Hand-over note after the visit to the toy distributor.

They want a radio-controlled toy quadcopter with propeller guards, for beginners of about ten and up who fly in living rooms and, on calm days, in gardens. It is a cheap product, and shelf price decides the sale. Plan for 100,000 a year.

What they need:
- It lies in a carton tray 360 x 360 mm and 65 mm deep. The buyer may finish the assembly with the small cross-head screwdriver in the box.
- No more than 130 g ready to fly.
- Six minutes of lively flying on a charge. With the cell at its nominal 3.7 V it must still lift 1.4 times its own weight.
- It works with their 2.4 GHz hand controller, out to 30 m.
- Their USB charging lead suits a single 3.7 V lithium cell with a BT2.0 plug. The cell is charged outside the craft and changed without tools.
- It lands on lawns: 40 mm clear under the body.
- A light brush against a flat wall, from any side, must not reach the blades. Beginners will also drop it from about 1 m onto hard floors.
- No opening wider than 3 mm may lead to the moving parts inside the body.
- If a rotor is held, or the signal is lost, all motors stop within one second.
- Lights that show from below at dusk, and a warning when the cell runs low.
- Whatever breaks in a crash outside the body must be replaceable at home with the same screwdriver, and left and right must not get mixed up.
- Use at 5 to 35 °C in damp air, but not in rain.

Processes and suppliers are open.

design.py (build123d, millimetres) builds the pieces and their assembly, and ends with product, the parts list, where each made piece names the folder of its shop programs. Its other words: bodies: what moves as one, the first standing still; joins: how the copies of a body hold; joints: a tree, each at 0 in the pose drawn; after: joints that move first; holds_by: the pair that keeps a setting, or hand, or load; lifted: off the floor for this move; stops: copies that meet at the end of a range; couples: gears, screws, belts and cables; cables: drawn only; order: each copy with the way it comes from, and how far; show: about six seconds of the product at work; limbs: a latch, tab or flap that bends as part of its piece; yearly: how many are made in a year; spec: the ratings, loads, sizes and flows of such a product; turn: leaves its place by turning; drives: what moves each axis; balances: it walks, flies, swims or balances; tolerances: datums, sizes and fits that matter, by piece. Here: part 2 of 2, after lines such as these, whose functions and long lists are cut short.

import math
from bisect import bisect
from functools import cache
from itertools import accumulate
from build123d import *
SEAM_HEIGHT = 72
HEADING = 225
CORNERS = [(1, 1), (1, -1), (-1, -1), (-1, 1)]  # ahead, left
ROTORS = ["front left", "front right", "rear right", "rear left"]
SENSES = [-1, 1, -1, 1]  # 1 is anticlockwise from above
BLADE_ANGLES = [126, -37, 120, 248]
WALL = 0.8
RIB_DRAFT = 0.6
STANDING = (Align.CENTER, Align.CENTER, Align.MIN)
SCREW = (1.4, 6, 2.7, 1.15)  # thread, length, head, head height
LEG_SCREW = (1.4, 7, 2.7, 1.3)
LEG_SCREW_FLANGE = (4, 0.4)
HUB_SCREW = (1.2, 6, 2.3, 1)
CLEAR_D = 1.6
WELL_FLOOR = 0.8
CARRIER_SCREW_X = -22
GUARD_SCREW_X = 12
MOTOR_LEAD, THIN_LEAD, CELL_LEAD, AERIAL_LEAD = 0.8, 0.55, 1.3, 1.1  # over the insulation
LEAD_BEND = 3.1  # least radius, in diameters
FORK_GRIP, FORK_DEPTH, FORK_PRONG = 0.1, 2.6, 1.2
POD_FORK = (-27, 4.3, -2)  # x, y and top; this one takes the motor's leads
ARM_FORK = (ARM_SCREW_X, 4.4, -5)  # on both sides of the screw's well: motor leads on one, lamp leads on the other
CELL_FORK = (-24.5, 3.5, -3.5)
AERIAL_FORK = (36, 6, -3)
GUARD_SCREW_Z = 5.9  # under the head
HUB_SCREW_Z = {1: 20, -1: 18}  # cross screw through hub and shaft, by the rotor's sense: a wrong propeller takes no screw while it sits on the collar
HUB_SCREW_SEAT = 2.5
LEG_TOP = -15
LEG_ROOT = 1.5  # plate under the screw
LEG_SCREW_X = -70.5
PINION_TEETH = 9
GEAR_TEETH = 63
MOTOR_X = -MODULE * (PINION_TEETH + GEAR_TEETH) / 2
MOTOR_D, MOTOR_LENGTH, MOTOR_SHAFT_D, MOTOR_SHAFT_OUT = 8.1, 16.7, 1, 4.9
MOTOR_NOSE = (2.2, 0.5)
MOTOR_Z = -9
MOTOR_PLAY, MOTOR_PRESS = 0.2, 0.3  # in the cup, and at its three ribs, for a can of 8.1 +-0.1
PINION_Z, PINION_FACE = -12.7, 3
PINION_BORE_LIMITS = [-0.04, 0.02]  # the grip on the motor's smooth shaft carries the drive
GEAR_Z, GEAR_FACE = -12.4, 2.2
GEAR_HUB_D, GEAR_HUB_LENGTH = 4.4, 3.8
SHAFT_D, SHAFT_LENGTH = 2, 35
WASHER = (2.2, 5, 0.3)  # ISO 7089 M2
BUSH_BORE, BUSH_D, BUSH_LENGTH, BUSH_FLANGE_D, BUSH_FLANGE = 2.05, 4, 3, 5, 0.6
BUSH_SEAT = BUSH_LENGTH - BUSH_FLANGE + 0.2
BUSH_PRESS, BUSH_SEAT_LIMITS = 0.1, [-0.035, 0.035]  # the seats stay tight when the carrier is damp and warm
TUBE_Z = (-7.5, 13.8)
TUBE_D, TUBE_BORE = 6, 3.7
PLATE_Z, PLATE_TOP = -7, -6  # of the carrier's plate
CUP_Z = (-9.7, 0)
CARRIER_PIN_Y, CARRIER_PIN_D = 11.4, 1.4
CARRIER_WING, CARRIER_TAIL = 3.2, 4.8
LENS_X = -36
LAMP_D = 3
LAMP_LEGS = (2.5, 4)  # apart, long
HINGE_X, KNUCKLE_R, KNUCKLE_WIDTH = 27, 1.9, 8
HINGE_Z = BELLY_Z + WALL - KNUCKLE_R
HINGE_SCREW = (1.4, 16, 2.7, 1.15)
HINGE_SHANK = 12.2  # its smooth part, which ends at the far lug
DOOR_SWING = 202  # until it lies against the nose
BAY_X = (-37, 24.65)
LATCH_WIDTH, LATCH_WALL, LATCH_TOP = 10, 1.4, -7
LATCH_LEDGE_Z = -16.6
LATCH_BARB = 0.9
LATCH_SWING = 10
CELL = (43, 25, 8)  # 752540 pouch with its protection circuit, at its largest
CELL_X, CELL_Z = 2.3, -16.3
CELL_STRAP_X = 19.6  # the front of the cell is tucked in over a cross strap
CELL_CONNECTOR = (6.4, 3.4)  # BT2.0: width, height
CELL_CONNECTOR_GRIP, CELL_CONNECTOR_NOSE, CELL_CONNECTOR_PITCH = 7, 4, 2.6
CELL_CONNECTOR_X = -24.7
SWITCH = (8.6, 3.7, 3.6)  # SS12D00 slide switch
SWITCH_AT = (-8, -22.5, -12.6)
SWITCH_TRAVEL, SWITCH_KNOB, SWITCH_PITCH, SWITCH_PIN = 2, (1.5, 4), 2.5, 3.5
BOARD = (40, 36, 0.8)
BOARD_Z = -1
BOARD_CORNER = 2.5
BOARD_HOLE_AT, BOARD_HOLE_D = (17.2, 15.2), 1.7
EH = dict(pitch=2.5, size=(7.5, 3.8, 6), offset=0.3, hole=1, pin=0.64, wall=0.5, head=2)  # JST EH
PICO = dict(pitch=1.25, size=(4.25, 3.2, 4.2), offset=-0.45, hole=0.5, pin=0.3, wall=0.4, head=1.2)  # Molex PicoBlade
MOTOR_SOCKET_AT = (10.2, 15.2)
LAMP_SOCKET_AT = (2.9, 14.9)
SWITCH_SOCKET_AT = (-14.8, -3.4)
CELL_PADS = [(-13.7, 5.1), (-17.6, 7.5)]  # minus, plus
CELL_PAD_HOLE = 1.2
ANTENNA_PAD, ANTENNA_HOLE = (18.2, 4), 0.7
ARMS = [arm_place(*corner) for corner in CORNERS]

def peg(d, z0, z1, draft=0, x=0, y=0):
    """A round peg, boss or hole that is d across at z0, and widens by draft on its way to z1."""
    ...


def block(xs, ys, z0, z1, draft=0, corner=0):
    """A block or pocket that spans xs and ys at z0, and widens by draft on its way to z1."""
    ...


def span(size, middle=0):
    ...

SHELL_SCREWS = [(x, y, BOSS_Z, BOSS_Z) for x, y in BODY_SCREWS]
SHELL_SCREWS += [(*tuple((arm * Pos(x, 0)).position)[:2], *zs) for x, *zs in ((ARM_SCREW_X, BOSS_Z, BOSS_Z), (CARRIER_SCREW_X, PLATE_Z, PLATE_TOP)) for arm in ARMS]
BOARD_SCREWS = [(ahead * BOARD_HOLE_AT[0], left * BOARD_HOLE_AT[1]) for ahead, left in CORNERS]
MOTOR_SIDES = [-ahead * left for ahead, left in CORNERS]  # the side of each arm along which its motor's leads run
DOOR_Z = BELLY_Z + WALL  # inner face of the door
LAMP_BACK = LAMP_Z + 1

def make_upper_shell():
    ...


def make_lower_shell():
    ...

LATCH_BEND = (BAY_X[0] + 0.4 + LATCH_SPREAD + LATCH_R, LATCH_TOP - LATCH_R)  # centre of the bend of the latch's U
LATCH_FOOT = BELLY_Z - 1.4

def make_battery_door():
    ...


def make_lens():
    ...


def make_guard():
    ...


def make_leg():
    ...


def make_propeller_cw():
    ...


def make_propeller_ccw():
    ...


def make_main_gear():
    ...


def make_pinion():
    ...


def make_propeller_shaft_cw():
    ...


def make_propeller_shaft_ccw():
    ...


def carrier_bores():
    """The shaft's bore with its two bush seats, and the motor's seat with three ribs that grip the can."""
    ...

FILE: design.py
def make_drive_carrier():
    with BuildPart() as carrier:
        with BuildSketch(Plane.XY.offset(PLATE_Z)):
            SlotCenterToCenter(2 * CARRIER_PIN_Y, CARRIER_WING, rotation=90)
            SlotCenterPoint((CARRIER_SCREW_X / 2, 0), (CARRIER_SCREW_X, 0), CARRIER_TAIL)
            with Locations((0, CARRIER_PIN_Y), (0, -CARRIER_PIN_Y)):
                Circle(CARRIER_PIN_D / 2 + 0.1, mode=Mode.SUBTRACT)
            with Locations((CARRIER_SCREW_X, 0)):
                Circle(CLEAR_D / 2, mode=Mode.SUBTRACT)
        extrude(amount=PLATE_TOP - PLATE_Z)
        add([peg(TUBE_D, PLATE_Z, z, -RIB_DRAFT) for z in TUBE_Z])
        add([peg(MOTOR_D + MOTOR_PLAY + 2 * WALL + 0.2, PLATE_Z, z, -RIB_DRAFT, MOTOR_X) for z in CUP_Z])
        add(block((MOTOR_X, 0), span(WALL), CUP_Z[1] - 1, PLATE_TOP, RIB_DRAFT))
        add(carrier_bores(), mode=Mode.SUBTRACT)
    return carrier.part


# ---------------------------------------------------------------- board


def socket_places(at):
    """One socket in each quarter of the board, its pins in a row along X."""
    return [Pos(ahead * at[0], left * at[1]) * Rot(0, 0, 0 if left > 0 else 180) for ahead, left in CORNERS]


MOTOR_SOCKETS = socket_places(MOTOR_SOCKET_AT)
SMALL_SOCKETS = [*socket_places(LAMP_SOCKET_AT), Pos(*SWITCH_SOCKET_AT) * Rot(0, 0, 90)]  # four lamps, then the switch


def poles(place, kind, z=0):
    """Where the two contacts of a socket stand."""
    return [(place * Pos(way * kind["pitch"] / 2, 0, z)).position for way in (-1, 1)]


def make_flight_board():
    with BuildPart() as board:
        with BuildSketch():
            RectangleRounded(*BOARD[:2], BOARD_CORNER)
            holes = [(BOARD_SCREWS, BOARD_HOLE_D), (CELL_PADS, CELL_PAD_HOLE), ([ANTENNA_PAD], ANTENNA_HOLE)]
            holes += [([p for place in places for p in poles(place, kind)], kind["hole"]) for places, kind in ((MOTOR_SOCKETS, EH), (SMALL_SOCKETS, PICO))]
            for points, d in holes:
                with Locations(*points):
                    Circle(d / 2, mode=Mode.SUBTRACT)
        extrude(amount=BOARD[2])
    return board.part


# ---------------------------------------------------------------- bought parts


def make_screw(size=SCREW):
    d, length, head, height = size
    with BuildPart() as screw:
        with BuildSketch(Plane.XZ):
            Polygon((0, -length), (0.1 * d, -length), (d / 2, 0.8 * d - length), (d / 2, 0), (head / 2, 0), (head / 2, 0.6 * height), (head / 3, height), (0, height), align=None)
        revolve(axis=Axis.Z)
        with Locations((0, 0, height)):
            for turn in (0, 90):
                Box(0.55 * head, 0.13 * head, height, rotation=(0, 0, turn), mode=Mode.SUBTRACT)
    return screw.part


def make_leg_screw():
    with BuildPart() as screw:
        add(make_screw(LEG_SCREW))
        Cylinder(LEG_SCREW_FLANGE[0] / 2, LEG_SCREW_FLANGE[1], align=STANDING)
    return screw.part


def make_hub_screw():
    return make_screw(HUB_SCREW)


def make_hinge_screw():
    return make_screw(HINGE_SCREW)


def make_thrust_washer():
    with BuildPart() as washer:
        Cylinder(WASHER[1] / 2, WASHER[2], align=STANDING)
        Hole(WASHER[0] / 2)
    return washer.part


def make_bush():
    """The flange stands on z = 0."""
    with BuildPart() as bush:
        Cylinder(BUSH_D / 2, BUSH_LENGTH, align=STANDING)
        chamfer(bush.edges().group_by(Axis.Z)[-1], 0.2)
        Cylinder(BUSH_FLANGE_D / 2, BUSH_FLANGE, align=STANDING)
        Hole(BUSH_BORE / 2)
    return bush.part


def make_motor():
    """The can stands on z = 0, with its shaft downward."""
    with BuildPart() as can:
        Cylinder(MOTOR_D / 2, MOTOR_LENGTH, align=STANDING)
        chamfer(can.edges().filter_by(GeomType.CIRCLE), 0.3)
        add(peg(MOTOR_NOSE[0], 0, -MOTOR_NOSE[1]))
        add(peg(MOTOR_SHAFT_D + 0.04, -MOTOR_NOSE[1], MOTOR_LENGTH - 1), mode=Mode.SUBTRACT)
    return can.part


def make_motor_rotor():
    with BuildPart() as rotor:
        add(peg(MOTOR_SHAFT_D, -MOTOR_SHAFT_OUT, MOTOR_LENGTH - 1.1))
        chamfer(rotor.edges().group_by(Axis.Z)[0], 0.15)
    return rotor.part


def make_lamp():
    with BuildPart() as lamp:
        Cylinder(LAMP_D / 2, 5.15, align=STANDING)
        fillet(lamp.edges().group_by(Axis.Z)[-1], 1.4)
        Cylinder(LAMP_D / 2 + 0.4, 1, align=STANDING)
        add([block(span(0.5, way * LAMP_LEGS[0] / 2), span(0.5), 0, -LAMP_LEGS[1]) for way in (1, -1)])
    return lamp.part


def make_cell():
    with BuildPart() as cell:
        Box(*CELL, align=STANDING)
        fillet(cell.edges().filter_by(Axis.X), 1.5)
    return cell.part


def plug_nose(kind, more=0):
    """The part of a plug that enters its socket, with the key that makes it go in one way only."""
    (length, width, height), wall, y = kind["size"], kind["wall"], -kind["offset"]
    nose = block(span(length - 2 * wall + more), span(width - 2 * wall + more, y), 1, height)
    return nose + block(span(kind["pitch"] + more), (y, y + width / 2), 2, height)


def make_socket(kind):
    length, width, height = kind["size"]
    with BuildPart() as socket:
        add(block(span(length), span(width, -kind["offset"]), 0, height))
        add(plug_nose(kind), mode=Mode.SUBTRACT)
        add([peg(kind["pin"], 0, -BOARD[2] - 1.5, 0, p.X) for p in poles(Pos(), kind)])
    return socket.part


def make_plug(kind):
    length, width, height = kind["size"]
    with BuildPart() as plug:
        add(plug_nose(kind, 0.02))
        add(block(span(length), span(width, -kind["offset"]), height, height + kind["head"]))
    return plug.part


def cell_plug_nose(more=0):
    """Along +Z from the face where plug and socket meet; two cut corners key it."""
    nose = block(span(CELL_CONNECTOR[0] - 1.2 + more), span(CELL_CONNECTOR[1] - 1.2 + more), 0, CELL_CONNECTOR_NOSE)
    return nose.chamfer(0.6, None, nose.edges().filter_by(Axis.Z).group_by(Axis.X)[0])


def make_cell_socket():
    with BuildPart() as socket:
        Box(*CELL_CONNECTOR, CELL_CONNECTOR_GRIP, align=STANDING)
        fillet(socket.edges().filter_by(Axis.Z), 0.5)
        add(cell_plug_nose(), mode=Mode.SUBTRACT)
    return socket.part


def make_cell_plug():
    with BuildPart() as plug:
        add(block(*map(span, CELL_CONNECTOR), 0, -CELL_CONNECTOR_GRIP, 0, 0.5))
        add(cell_plug_nose(0.02))
    return plug.part


def make_switch():
    """Its face lies on z = 0, with the pins upward."""
    knob = SWITCH_KNOB[0]
    with BuildPart() as switch:
        Box(*SWITCH, align=STANDING)
        add(block(span(2 * knob + SWITCH_TRAVEL), span(knob + 1), 0.3, 1.9), mode=Mode.SUBTRACT)
        add(block(span(knob + SWITCH_TRAVEL + 0.2), span(knob + 0.1), 0, 0.3), mode=Mode.SUBTRACT)
        add([block(span(0.5, k * SWITCH_PITCH), span(0.4), SWITCH[2], SWITCH[2] + SWITCH_PIN) for k in (-1, 0, 1)])
    return switch.part


def make_switch_slider():
    knob, length = SWITCH_KNOB
    with BuildPart() as slider:
        add(block(span(2 * knob), span(knob + 0.9), 0.35, 1.85))
        add(block(span(knob), span(knob), -length, 0.35))
    return slider.part


# ---------------------------------------------------------------- places

CRAFT = Pos(0, 0, SEAM_HEIGHT) * Rot(0, 0, HEADING)
PODS = [CRAFT * arm for arm in ARMS]
SPUN = [Pos(pod_place.position) * Rot(0, 0, angle) for pod_place, angle in zip(PODS, BLADE_ANGLES)]
FLIPPED = Rot(180, 0, 0)
BOARD_TOP = CRAFT * Pos(0, 0, BOARD_Z + BOARD[2])
CELL_CONNECTOR_Z = DOOR_Z + CELL_CONNECTOR[1] / 2
CELL_CONNECTOR_PLACE = CRAFT * Pos(CELL_CONNECTOR_X, 0, CELL_CONNECTOR_Z) * Rot(-90, 0, 0)
SWITCH_PLACE = CRAFT * Pos(*SWITCH_AT)
UP, DOWN = [0, 0, 1], [0, 0, -1]


def point(place, x=0, y=0, z=0):
    return [round(c, 3) for c in (place * Pos(x, y, z)).position]


def way_of(place, x=0, y=0, z=0):
    return [round(c, 5) for c in (place * Pos(x, y, z)).position - place.position]


if __name__ == "__main__":
    guard, leg, carrier, lens, lamp = make_guard(), make_leg(), make_drive_carrier(), make_lens(), make_lamp()
    propeller_cw, propeller_ccw = make_propeller_cw(), make_propeller_ccw()
    shaft_cw, shaft_ccw = make_propeller_shaft_cw(), make_propeller_shaft_ccw()
    gear, pinion, bush, washer = make_main_gear(), make_pinion(), make_bush(), make_thrust_washer()
    motor, motor_rotor, screw, leg_screw, hub_screw = make_motor(), make_motor_rotor(), make_screw(), make_leg_screw(), make_hub_screw()
    motor_socket, motor_plug, small_socket, small_plug = make_socket(EH), make_plug(EH), make_socket(PICO), make_plug(PICO)
    assembly = Compound(children=[
        CRAFT * make_lower_shell(),  # Lower shell-1
        CRAFT * make_upper_shell(),  # Upper shell-1
        CRAFT * make_battery_door(),  # Battery door-1
        CRAFT * Pos(HINGE_X, HINGE_SCREW[1] / 2 + 0.03, HINGE_Z) * Rot(-90, 0, 0) * make_hinge_screw(),  # Hinge screw-1
        *[place * guard for place in PODS],  # Propeller guard
        *[place * leg for place in PODS],  # Landing leg
        SPUN[0] * propeller_cw,  # Orange propeller CW-1
        SPUN[1] * propeller_ccw,  # Orange propeller CCW-1
        SPUN[2] * propeller_cw,  # White propeller CW-1
        SPUN[3] * propeller_ccw,  # White propeller CCW-1
        *[place * Pos(0, HUB_SCREW_SEAT, HUB_SCREW_Z[sense]) * Rot(-90, 0, 0) * hub_screw for place, sense in zip(SPUN, SENSES)],  # Hub screw
        *[place * Pos(0, 0, GEAR_Z) * shaft_cw for place in SPUN[0::2]],  # Propeller shaft CW
        *[place * Pos(0, 0, GEAR_Z) * shaft_ccw for place in SPUN[1::2]],  # Propeller shaft CCW
        *[place * Pos(0, 0, GEAR_Z) * gear for place in PODS],  # Main gear
        *[place * Pos(0, 0, GEAR_Z + GEAR_HUB_LENGTH) * washer for place in PODS],  # Thrust washer
        *[place * carrier for place in PODS],  # Drive carrier
        *[place * Pos(0, 0, TUBE_Z[0] - BUSH_FLANGE) * bush for place in PODS],  # Bush
        *[place * Pos(0, 0, TUBE_Z[1] + BUSH_FLANGE) * FLIPPED * bush for place in PODS],  # Bush
        *[place * Pos(MOTOR_X, 0, MOTOR_Z) * motor for place in PODS[0::2]],  # Motor CW
        *[place * Pos(MOTOR_X, 0, MOTOR_Z) * motor_rotor for place in PODS[0::2]],  # Motor rotor CW
        *[place * Pos(MOTOR_X, 0, MOTOR_Z) * motor for place in PODS[1::2]],  # Motor CCW
        *[place * Pos(MOTOR_X, 0, MOTOR_Z) * motor_rotor for place in PODS[1::2]],  # Motor rotor CCW
        *[place * Pos(MOTOR_X, 0, PINION_Z) * pinion for place in PODS],  # Pinion
        *[place * Pos(LENS_X, 0) * lens for place in PODS],  # Lens
        *[place * Pos(LENS_X, 0, LAMP_BACK) * FLIPPED * Rot(0, 0, 90) * lamp for place in PODS],  # Lamp
        CRAFT * Pos(0, 0, BOARD_Z) * make_flight_board(),  # Flight board-1
        *[BOARD_TOP * place * motor_socket for place in MOTOR_SOCKETS],  # Motor socket
        *[BOARD_TOP * place * motor_plug for place in MOTOR_SOCKETS],  # Motor plug
        *[BOARD_TOP * place * small_socket for place in SMALL_SOCKETS],  # Small socket
        *[BOARD_TOP * place * small_plug for place in SMALL_SOCKETS],  # Small plug
        SWITCH_PLACE * make_switch(),  # Power switch-1
        SWITCH_PLACE * Pos(-SWITCH_TRAVEL / 2, 0) * make_switch_slider(),  # Power switch slider-1
        CRAFT * Pos(CELL_X, 0, CELL_Z) * make_cell(),  # Battery-1
        CELL_CONNECTOR_PLACE * make_cell_socket(),  # Battery socket-1
        CELL_CONNECTOR_PLACE * make_cell_plug(),  # Battery plug-1
        *[CRAFT * Pos(x, y, z - WELL_FLOOR) * FLIPPED * screw for x, y, z, _ in SHELL_SCREWS],  # Shell screw
        *[BOARD_TOP * Pos(x, y) * screw for x, y in BOARD_SCREWS],  # Board screw
        *[place * Pos(GUARD_SCREW_X, 0, GUARD_SCREW_Z) * screw for place in PODS],  # Guard screw
        *[place * Pos(LEG_SCREW_X, 0, LEG_TOP - LEG_ROOT) * FLIPPED * leg_screw for place in PODS],  # Leg screw
    ])


# ---------------------------------------------------------------- product

PROPELLERS = ["Orange propeller CW-1", "Orange propeller CCW-1", "White propeller CW-1", "White propeller CCW-1"]
# A motor's sense is named looking at its shaft. It hangs shaft down, and the mesh turns the sense round again: each has the hand of its propeller.
MOTORS = [f"Motor {sense}-{n}" for n in (1, 2) for sense in ("CW", "CCW")]
MOTOR_ROTORS = [name.replace("Motor", "Motor rotor") for name in MOTORS]
SHAFTS = [name.replace("Motor", "Propeller shaft") for name in MOTORS]
LENSES = [f"Lens-{n + 1}" for n in range(4)]
RATIO = GEAR_TEETH / PINION_TEETH
# At 3.4 V, which a full cell leaves it, the motor runs at 53,000 rpm unloaded and stalls at 4.8 mN m and 7.8 A.
# The propeller (thrust and power coefficients 0.17 and 0.11) holds it at 38,000 rpm and 2.3 A; the gears pass about 87%.
# The four rotors then lift about 230 g, and 190 g with the cell at 3.7 V. The craft hovers at 3,800 rpm.
ROTOR_RPM, ROTOR_TORQUE, ROTOR_STALL = 5400, 0.008, 0.028


def copies(name, count):
    return [f"{name}-{n + 1}" for n in range(count)]


def lead(d, colour, first_way, last_way, *points):
    """A wire in the airframe that leaves and arrives in the given directions."""
    spots = [Vector(p) for p in points]
    ways = [Vector(first_way), *((b - a) / (b - a).length ** 2 + (c - b) / (c - b).length ** 2 for a, b, c in zip(spots, spots[1:], spots[2:])), Vector(last_way)]
    return {"d": d, "finish": f"{colour} plastic", "through": [["airframe", list(p), list(w.normalized())] for p, w in zip(spots, ways)]}


def plug_top(place, kind, pole, above=0):
    return point(BOARD_TOP * place, (pole - 0.5) * kind["pitch"], 0, kind["size"][2] + kind["head"] + above)


def arch(end, arm, radius):
    """The bend in which a lead from that arm comes down into its plug."""
    return [Vector(end) + Vector(way_of(arm, radius * (1 - math.cos(turn)), 0, radius * math.sin(turn))) for turn in (2 * math.pi / 3, math.pi / 3, 0)]


def bend(start, way, toward, d, angle):
    """A lead of diameter d that leaves start along way, and turns through angle as tightly as it may."""
    radius, turns = LEAD_BEND * d, [math.radians(a) for a in range(0, angle + 1, 45)]
    return [tuple(Vector(start) + (Vector(way) * math.sin(t) + Vector(toward).normalized() * (1 - math.cos(t))) * radius) for t in turns]


def in_fork(at, d, y):
    """The two points between which a lead lies straight in a fork's slot, from its +X side to its -X side."""
    x, _, top = at
    return [(x + way, y, top - FORK_DEPTH + d / 2 + 0.3) for way in (1, -1)]


def arm_leads(k):
    """Two leads from the motor and two from the lamp of an arm, through its forks, to their plugs on the board."""
    arm, side, leads = PODS[k], MOTOR_SIDES[k], []
    top = MOTOR_Z + MOTOR_LENGTH
    for pole, colour in enumerate(("red", "blue") if SENSES[k] < 0 else ("white", "black")):
        y = (0.5 - pole) * MOTOR_LEAD
        route = [(MOTOR_X - 2.6, 1 + y, top + MOTOR_LEAD / 2), (-17.8, 2.6 + y, top - 1.4), (-21, 4.1 + y, 0), *in_fork(POD_FORK, MOTOR_LEAD, POD_FORK[1] + y), (-38, 5.1 + y, -5)]
        route += [*in_fork(ARM_FORK, MOTOR_LEAD, ARM_FORK[1] + y), (-66, 5 + y, -1.5), (-79, 5.5 + y, 6)]
        over = arch(plug_top(MOTOR_SOCKETS[k], EH, pole), arm, 4.3)
        leads.append(lead(MOTOR_LEAD, colour, way_of(arm, -1, 0.3 * side, 0), DOWN, *(point(arm, x, side * y, z) for x, y, z in route), *over))
    for pole, colour in enumerate(("yellow", "green")):
        leg, y = (0.5 - pole) * LAMP_LEGS[0], (0.5 - pole) * THIN_LEAD
        route = [*bend((LENS_X, leg, LAMP_BACK + LAMP_LEGS[1]), UP, (-1, 0.4, 0), MOTOR_LEAD, 135), (LENS_X - 8, 3.7 + 1.5 * y, -4), *in_fork(ARM_FORK, THIN_LEAD, ARM_FORK[1] + y), (-66, 4.5 + y, -2), (-84, 3.5 + y, 5)]
        over = arch(plug_top(SMALL_SOCKETS[k], PICO, pole), arm, 2.9)
        leads.append(lead(THIN_LEAD, colour, UP, DOWN, *(point(arm, x, -side * y, z) for x, y, z in route), *over))
    return leads


def supply_leads():
    """From the cell to its plug, from the board to the socket, from the switch to its plug, and the aerial."""
    leads, grip, low = [], CELL_CONNECTOR_GRIP, CELL_CONNECTOR_Z
    for pole, colour in enumerate(("black", "red")):
        x, tail = CELL_CONNECTOR_X + (0.5 - pole) * CELL_CONNECTOR_PITCH, CELL_X - CELL[0] / 2
        # The cell's lead doubles back over the plug, and lets it out of the bay.
        y = 7.8 + 1.5 * pole
        route = [(tail, y, -11.5), (tail - 4.2 - pole, y - 1.8 - pole, -11), (x - 2.6 + 0.6 * pole, -0.5, -9.9), *bend((x, -grip, low), (0, -1, 0), (-1, 0, 1.55), CELL_LEAD, 180)[::-1]]
        leads.append(lead(CELL_LEAD, colour, way_of(CRAFT, -1), way_of(CRAFT, 0, 1), *(point(CRAFT, *p) for p in route)))
        # The socket's lead goes from under the board through its fork, and lies in a loop in the tail that is drawn out through the roof.
        (pad_x, pad_y), y = CELL_PADS[pole], CELL_FORK[1] + (pole - 0.5) * CELL_LEAD
        held, more = in_fork(CELL_FORK, CELL_LEAD, y), 1.4 * (1 - pole)
        route = [*bend((pad_x, pad_y, BOARD_Z), DOWN, (-1, -0.35 - 0.35 * pole, 0), CELL_LEAD, 45), *held, (-36, y - 2, -4.2), (-45 - more, y - 1, 1.5), (-38, 8, 6 + more), (x - 4, 11, 2.5 + more)]
        route += [(x, grip + LEAD_BEND * CELL_LEAD, -5), *bend((x, grip, low), (0, 1, 0), UP, CELL_LEAD, 90)[::-1]]
        leads.append(lead(CELL_LEAD, colour, DOWN, way_of(CRAFT, 0, -1), *(point(CRAFT, *p) for p in route)))
    x, y, z = SWITCH_AT
    for pole in (0, 1):
        pin, end = x + pole * SWITCH_PITCH, plug_top(SMALL_SOCKETS[4], PICO, pole)
        route = [(pin, y, z + SWITCH[2] + SWITCH_PIN), (pin, y + 1, 3), (pin - 1.5, -19.5, 9.5), (-11 + pole, -12, 13.5 + pole), (SWITCH_SOCKET_AT[0], SWITCH_SOCKET_AT[1] - 2 + pole, 9.5 + pole)]
        leads.append(lead(THIN_LEAD, "red", UP, DOWN, *(point(CRAFT, *p) for p in route), end))
    x, y = ANTENNA_PAD
    held = in_fork(AERIAL_FORK, AERIAL_LEAD, AERIAL_FORK[1])[::-1]
    route = [*bend((x, y, BOARD_Z + BOARD[2]), UP, (1, 0.1, 0), CELL_LEAD, 135), (x + 10.5, y + 1.3, -1.8), *held, (held[1][0] + 4, *held[1][1:])]
    return leads + [lead(AERIAL_LEAD, "white", UP, way_of(CRAFT, 1), *(point(CRAFT, *p) for p in route))]


def drive_steps(k):
    n = k + 1
    motor_with_pinion = [{"put": [MOTORS[k], MOTOR_ROTORS[k]]}, {"put": [f"Pinion-{n}"], "from": DOWN, "travel": 10}]
    return [
        {"group": f"motor {n}", "steps": motor_with_pinion},
        {"group": f"drive {n}", "steps": [
            {"put": [f"Drive carrier-{n}"]},
            {"put": [f"Bush-{n}"], "from": DOWN, "travel": 10},
            {"put": [f"Bush-{n + 4}"], "from": UP, "travel": 10},
            {"put": [SHAFTS[k]], "from": UP, "travel": SHAFT_LENGTH},
            {"put": [f"Thrust washer-{n}"], "from": DOWN, "travel": 10},
            {"put": [f"Main gear-{n}"], "from": DOWN, "travel": 10},
            {"put": [f"@motor {n}"], "from": UP, "travel": 35},
        ]},
        {"put": [f"@drive {n}"], "from": UP, "travel": 30},
    ]


def moulded(folder, material="PP", finish="white plastic"):
    return {"folder": folder, "material": material, "finish": finish}


def bought(name, finish, material, grams):
    return {"bought": name, "finish": finish, "material": material, "grams": grams}


MOTOR_NAME = "coreless brushed DC motor 8.1 x 16.7, 3.4 V, 53000 rpm, 4.8 mNm stall, 6.7 W, {} at the shaft end, with leads"
SWITCH_NAME = "slide switch SS12D00, 50 V 0.5 A"
SCREW_NAME = f"TAPPING {SCREW[0]}x{SCREW[1]}"


def spin(turns, seconds):
    return {"move": {f"{name} rotor": 360 * turns for name in ROTORS}, "seconds": seconds, "steady": True}


product = {
    "name": "LH-X16 toy quadcopter",
    "yearly": 100000,
    # The resins are those that suit the walls and loads
    "pieces": {
        "Lower shell": moulded("lower_shell"),
        "Upper shell": moulded("upper_shell"),
        "Battery door": moulded("battery_door"),
        "Propeller guard": moulded("guard"),
        "Landing leg": moulded("leg"),
        "Orange propeller CW": moulded("propeller_cw", finish="#f2600c plastic"),
        "Orange propeller CCW": moulded("propeller_ccw", finish="#f2600c plastic"),
        "White propeller CW": moulded("propeller_cw"),
        "White propeller CCW": moulded("propeller_ccw"),
        "Drive carrier": moulded("drive_carrier", "PA6", "light grey plastic"),
        "Main gear": moulded("main_gear", "acetal (POM)"),
        "Pinion": moulded("pinion", "PA6"),
        "Lens": moulded("lens", "SAN", "clear"),
        "Propeller shaft CW": {"folder": "propeller_shaft_cw", "material": "stainless steel 304", "finish": "stainless steel"},
        "Propeller shaft CCW": {"folder": "propeller_shaft_ccw", "material": "stainless steel 304", "finish": "stainless steel"},
        "Flight board": {"folder": "flight_board", "material": "FR4", "finish": "red plastic"},
        "Motor CW": bought(MOTOR_NAME.format("clockwise"), "steel", "steel", 4),
        "Motor rotor CW": bought(MOTOR_NAME.format("clockwise"), "steel", "steel", 0.1),
        "Motor CCW": bought(MOTOR_NAME.format("anticlockwise"), "steel", "steel", 4),
        "Motor rotor CCW": bought(MOTOR_NAME.format("anticlockwise"), "steel", "steel", 0.1),
        "Bush": bought("flanged plain bearing bush 2 x 4 x 3, oiled sintered bronze", "bronze", "sintered bronze", 0.2),
        "Thrust washer": {"bought": "ISO7089 M2"},
        "Lamp": {"bought": f"LED {LAMP_D}"},
        "Battery": bought("LiPo battery 752540, 3.7 V 0.5 Ah 25C, with protection circuit and lead", "aluminium", "lithium pouch", 14),
        "Battery socket": bought("BT2.0 two-pole battery socket, 9 A, 15 A peak, on 22 AWG leads", "white plastic", "PA6", 0.3),
        "Battery plug": bought("BT2.0 two-pole battery plug, 9 A, 15 A peak", "white plastic", "PA6", 0.25),
        "Motor socket": bought("JST B2B-EH-A socket, 3 A", "white plastic", "PA6", 0.16),
        "Motor plug": bought("JST EHR-2 plug, 3 A", "white plastic", "PA6", 0.13),
        "Small socket": bought("Molex PicoBlade 53047-0210 socket, 1 A", "beige plastic", "PA6", 0.05),
        "Small plug": bought("Molex PicoBlade 51021-0200 plug, 1 A", "beige plastic", "PA6", 0.03),
        "Power switch": bought(SWITCH_NAME, "steel", "steel", 0.25),
        "Power switch slider": bought(SWITCH_NAME, "black plastic", "acetal (POM)", 0.03),
        "Shell screw": {"bought": SCREW_NAME},
        "Board screw": {"bought": SCREW_NAME},
        "Leg screw": {"bought": f"washer-head screw for plastics {LEG_SCREW[0]} x {LEG_SCREW[1]}, cross recess", "finish": "zinc steel", "material": "steel", "grams": 0.15,
                      "threads": [{"male": True, "d": LEG_SCREW[0], "pitch": -0.63, "from": [0, 0, 0], "to": [0, 0, -LEG_SCREW[1]]}]},
        "Guard screw": {"bought": SCREW_NAME, "finish": "blackened steel"},
        "Hub screw": {"bought": f"TAPPING {HUB_SCREW[0]}x{HUB_SCREW[1]}"},
        "Hinge screw": {"bought": f"hinge screw for plastics {HINGE_SCREW[0]} x {HINGE_SCREW[1]}, smooth for {HINGE_SHANK} under the head, cross recess", "finish": "stainless steel", "material": "stainless steel 304", "grams": 0.22,
                        "threads": [{"male": True, "d": HINGE_SCREW[0], "pitch": -0.63, "from": [0, 0, -HINGE_SHANK], "to": [0, 0, -HINGE_SCREW[1]]}]},
    },
    "tolerances": {
        "Pinion": {"features": [{"at": [0, 0, PINION_FACE / 2], "size": PINION_BORE_LIMITS}]},
        "Drive carrier": {"features": [{"at": [0, 0, z], "size": BUSH_SEAT_LIMITS} for z in (TUBE_Z[0] + BUSH_SEAT / 2, TUBE_Z[1] - BUSH_SEAT / 2)]},
    },
    "bodies": {
        "airframe": ["Lower shell-1"],
        **{f"{name} rotor": [PROPELLERS[k], SHAFTS[k], *(f"{piece}-{k + 1}" for piece in ("Main gear", "Thrust washer", "Hub screw"))] for k, name in enumerate(ROTORS)},
        **{f"{name} motor": [MOTOR_ROTORS[k], f"Pinion-{k + 1}"] for k, name in enumerate(ROTORS)},
        "door": ["Battery door-1"],
        "slider": ["Power switch slider-1"],
    },
    "joins": [
        *[[a, b, "press"] for k in range(4) for a, b in (
            (f"Main gear-{k + 1}", SHAFTS[k]),
            (f"Pinion-{k + 1}", MOTOR_ROTORS[k]),
            (MOTORS[k], f"Drive carrier-{k + 1}"),
            (f"Bush-{k + 1}", f"Drive carrier-{k + 1}"),
            (f"Bush-{k + 5}", f"Drive carrier-{k + 1}"),
            (LENSES[k], "Lower shell-1"),
        )],
        *[[f"Lamp-{k + 1}", LENSES[k], "glue"] for k in range(4)],
        *[[socket, "Flight board-1", "solder"] for socket in copies("Motor socket", 4) + copies("Small socket", 5)],
        *[[plug, plug.replace("plug", "socket"), "press"] for plug in copies("Motor plug", 4) + copies("Small plug", 5) + ["Battery plug-1"]],
        ["Power switch-1", "Lower shell-1", "press"],
    ],
    "joints": [
        *[{"name": f"{name} rotor", "type": "hinge", "on": "airframe", "moves": f"{name} rotor", "at": point(PODS[k]), "axis": [0, 0, SENSES[k]]} for k, name in enumerate(ROTORS)],
        *[{"name": f"{name} motor", "type": "hinge", "on": "airframe", "moves": f"{name} motor", "at": point(PODS[k], MOTOR_X), "axis": [0, 0, SENSES[k]]} for k, name in enumerate(ROTORS)],
        {"name": "battery door", "type": "hinge", "on": "airframe", "moves": "door", "at": point(CRAFT, HINGE_X, 0, HINGE_Z), "axis": way_of(CRAFT, 0, -1), "range": [0, DOOR_SWING],
         "after": {"door latch": LATCH_SWING}, "holds_by": ["Battery door-1", "Lower shell-1"], "lifted": True},
        {"name": "power switch", "type": "slide", "on": "airframe", "moves": "slider", "at": point(SWITCH_PLACE), "axis": way_of(CRAFT, 1), "range": [0, SWITCH_TRAVEL],
         "holds_by": ["Power switch slider-1", "Power switch-1"]},
    ],
    "limbs": [{"name": "door latch", "of": "Battery door-1", "box": [[BAY_X[0] - LATCH_BARB - 0.4, -LATCH_WIDTH / 2 - 0.3, LATCH_FOOT - 0.5], [LATCH_BEND[0], LATCH_WIDTH / 2 + 0.3, LATCH_BEND[1]]],
               "at": point(CRAFT, LATCH_BEND[0] - WALL - LATCH_WALL / 2, 0, LATCH_BEND[1]), "axis": way_of(CRAFT, 0, -1), "range": [0, LATCH_SWING]}],
    "stops": [{"joint": "battery door", "at": at, "between": ["Battery door-1", "Lower shell-1"]} for at in (0, DOOR_SWING)],
    "couples": [{"follows": f"{name} motor", "drive": f"{name} rotor", "ratio": -RATIO, "between": [f"Pinion-{k + 1}", f"Main gear-{k + 1}"]} for k, name in enumerate(ROTORS)],
    "drives": [{"joint": f"{name} rotor", "by": [MOTORS[k], MOTOR_ROTORS[k]], "rated": ROTOR_TORQUE, "peak": ROTOR_STALL, "speed": 6 * ROTOR_RPM} for k, name in enumerate(ROTORS)],
    "balances": True,
    # VBAT: the cell, 3.7 V, 3.3 A in a hover, 4.5 A in lively flight and 9 A at full throttle, through the 9 A battery plug and two 22 AWG leads to J1 and J12.
    # +2V8: regulator U4 from VBAT through the power switch (two leads, plug on J10), 40 mA, for controller U1, motion sensor U2 and radio U3.
    # Motors: each from VBAT to its transistor Q1 to Q4 and shunt R21 to R24, 1.2 A in a hover and 2.3 A at full throttle, by two 26 AWG leads and a 3 A plug on J2 to J5. They have no brakes or encoders.
    # Lamps: each from VBAT through its resistor to transistor Q5, 10 mA, by two 32 AWG leads and a plug on J6 to J9.
    # Stop: with the switch off, or the radio signal lost, the gates of Q1 to Q4 are held low.
    # U1 reads each shunt every millisecond and holds the motor's mean current to 3 A by its pulse width, so that a struck rotor takes its 7.8 A for 2 ms at most; 0.5 s at that limit stops all four.
    # It also holds the craft's total below 9 A, by the pulse widths of those motors that are not at their own limit.
    # The aerial is a 30 mm wire on J11; its far end is free.
    # The leads of motors, lamps and switch go in with them; their colours are the usual ones, red and blue on the clockwise motors
    "cables": [*(wire for k in range(4) for wire in arm_leads(k)), *supply_leads()],
    "order": [
        {"put": ["Lower shell-1"]},
        {"put": LENSES, "from": UP, "travel": 20},
        {"put": copies("Lamp", 4), "from": UP, "travel": 20},
        {"put": ["Power switch-1", "Power switch slider-1"], "from": UP, "travel": 25},
        *(step for k in range(4) for step in drive_steps(k)),
        # The aerial and the leads of the cell's socket are soldered to the board on the bench; the socket is dropped through the bay's roof as the board goes in.
        {"group": "board", "steps": [{"put": ["Flight board-1"]}, {"put": copies("Motor socket", 4) + copies("Small socket", 5), "from": UP, "travel": 10}]},
        {"put": ["@board"], "from": UP, "travel": 20},
        {"put": copies("Board screw", 4), "from": UP, "travel": 20},
        # All leads are pressed into their forks here; cables have no step of their own
        {"put": copies("Motor plug", 4) + copies("Small plug", 5), "from": UP, "travel": 15},
        {"put": ["Upper shell-1"], "from": UP, "travel": 45},
        {"put": copies("Shell screw", len(SHELL_SCREWS)), "from": DOWN, "travel": 20},
        {"put": copies("Propeller guard", 4), "from": UP, "travel": 35},
        {"put": copies("Guard screw", 4), "from": UP, "travel": 20},
        {"put": PROPELLERS, "from": UP, "travel": 25},
        *({"put": [f"Hub screw-{k + 1}"], "from": way_of(SPUN[k], 0, 1), "travel": 10} for k in range(4)),
        {"put": ["Battery-1"], "turn": {"at": point(CRAFT, CELL_STRAP_X, 0, CELL_Z), "axis": way_of(CRAFT, 0, -1), "angle": 4.5}, "path": [way_of(CRAFT, -4.8, 0, -0.35), [0, 0, -20]]},
        # Plug and socket are joined outside the bay, and tucked in.
        {"group": "cell connector", "steps": [{"put": ["Battery socket-1"]}, {"put": ["Battery plug-1"], "from": way_of(CRAFT, 0, -1), "travel": 10}]},
        {"put": ["@cell connector"], "from": DOWN, "travel": 25},
        {"put": ["Battery door-1"], "turn": {"at": point(CRAFT, BAY_X[0], 0, LATCH_LEDGE_Z), "axis": way_of(CRAFT, 0, 1), "angle": 4.5}, "path": [way_of(CRAFT, 1.2), [0, 0, -20]]},
        {"put": ["Hinge screw-1"], "from": way_of(CRAFT, 0, 1), "travel": 20},
        {"put": copies("Landing leg", 4), "from": DOWN, "travel": 15},
        {"put": copies("Leg screw", 4), "from": DOWN, "travel": 10},
    ],
    "show": [{"move": {"power switch": SWITCH_TRAVEL}, "seconds": 0.5}, {"light": True, "seconds": 0.5}, spin(1, 1.5), spin(8, 3.5)],
    "spec": {"grams": 100, "volts": 3.7, "watts": 17, "run_hours": 0.1},
}
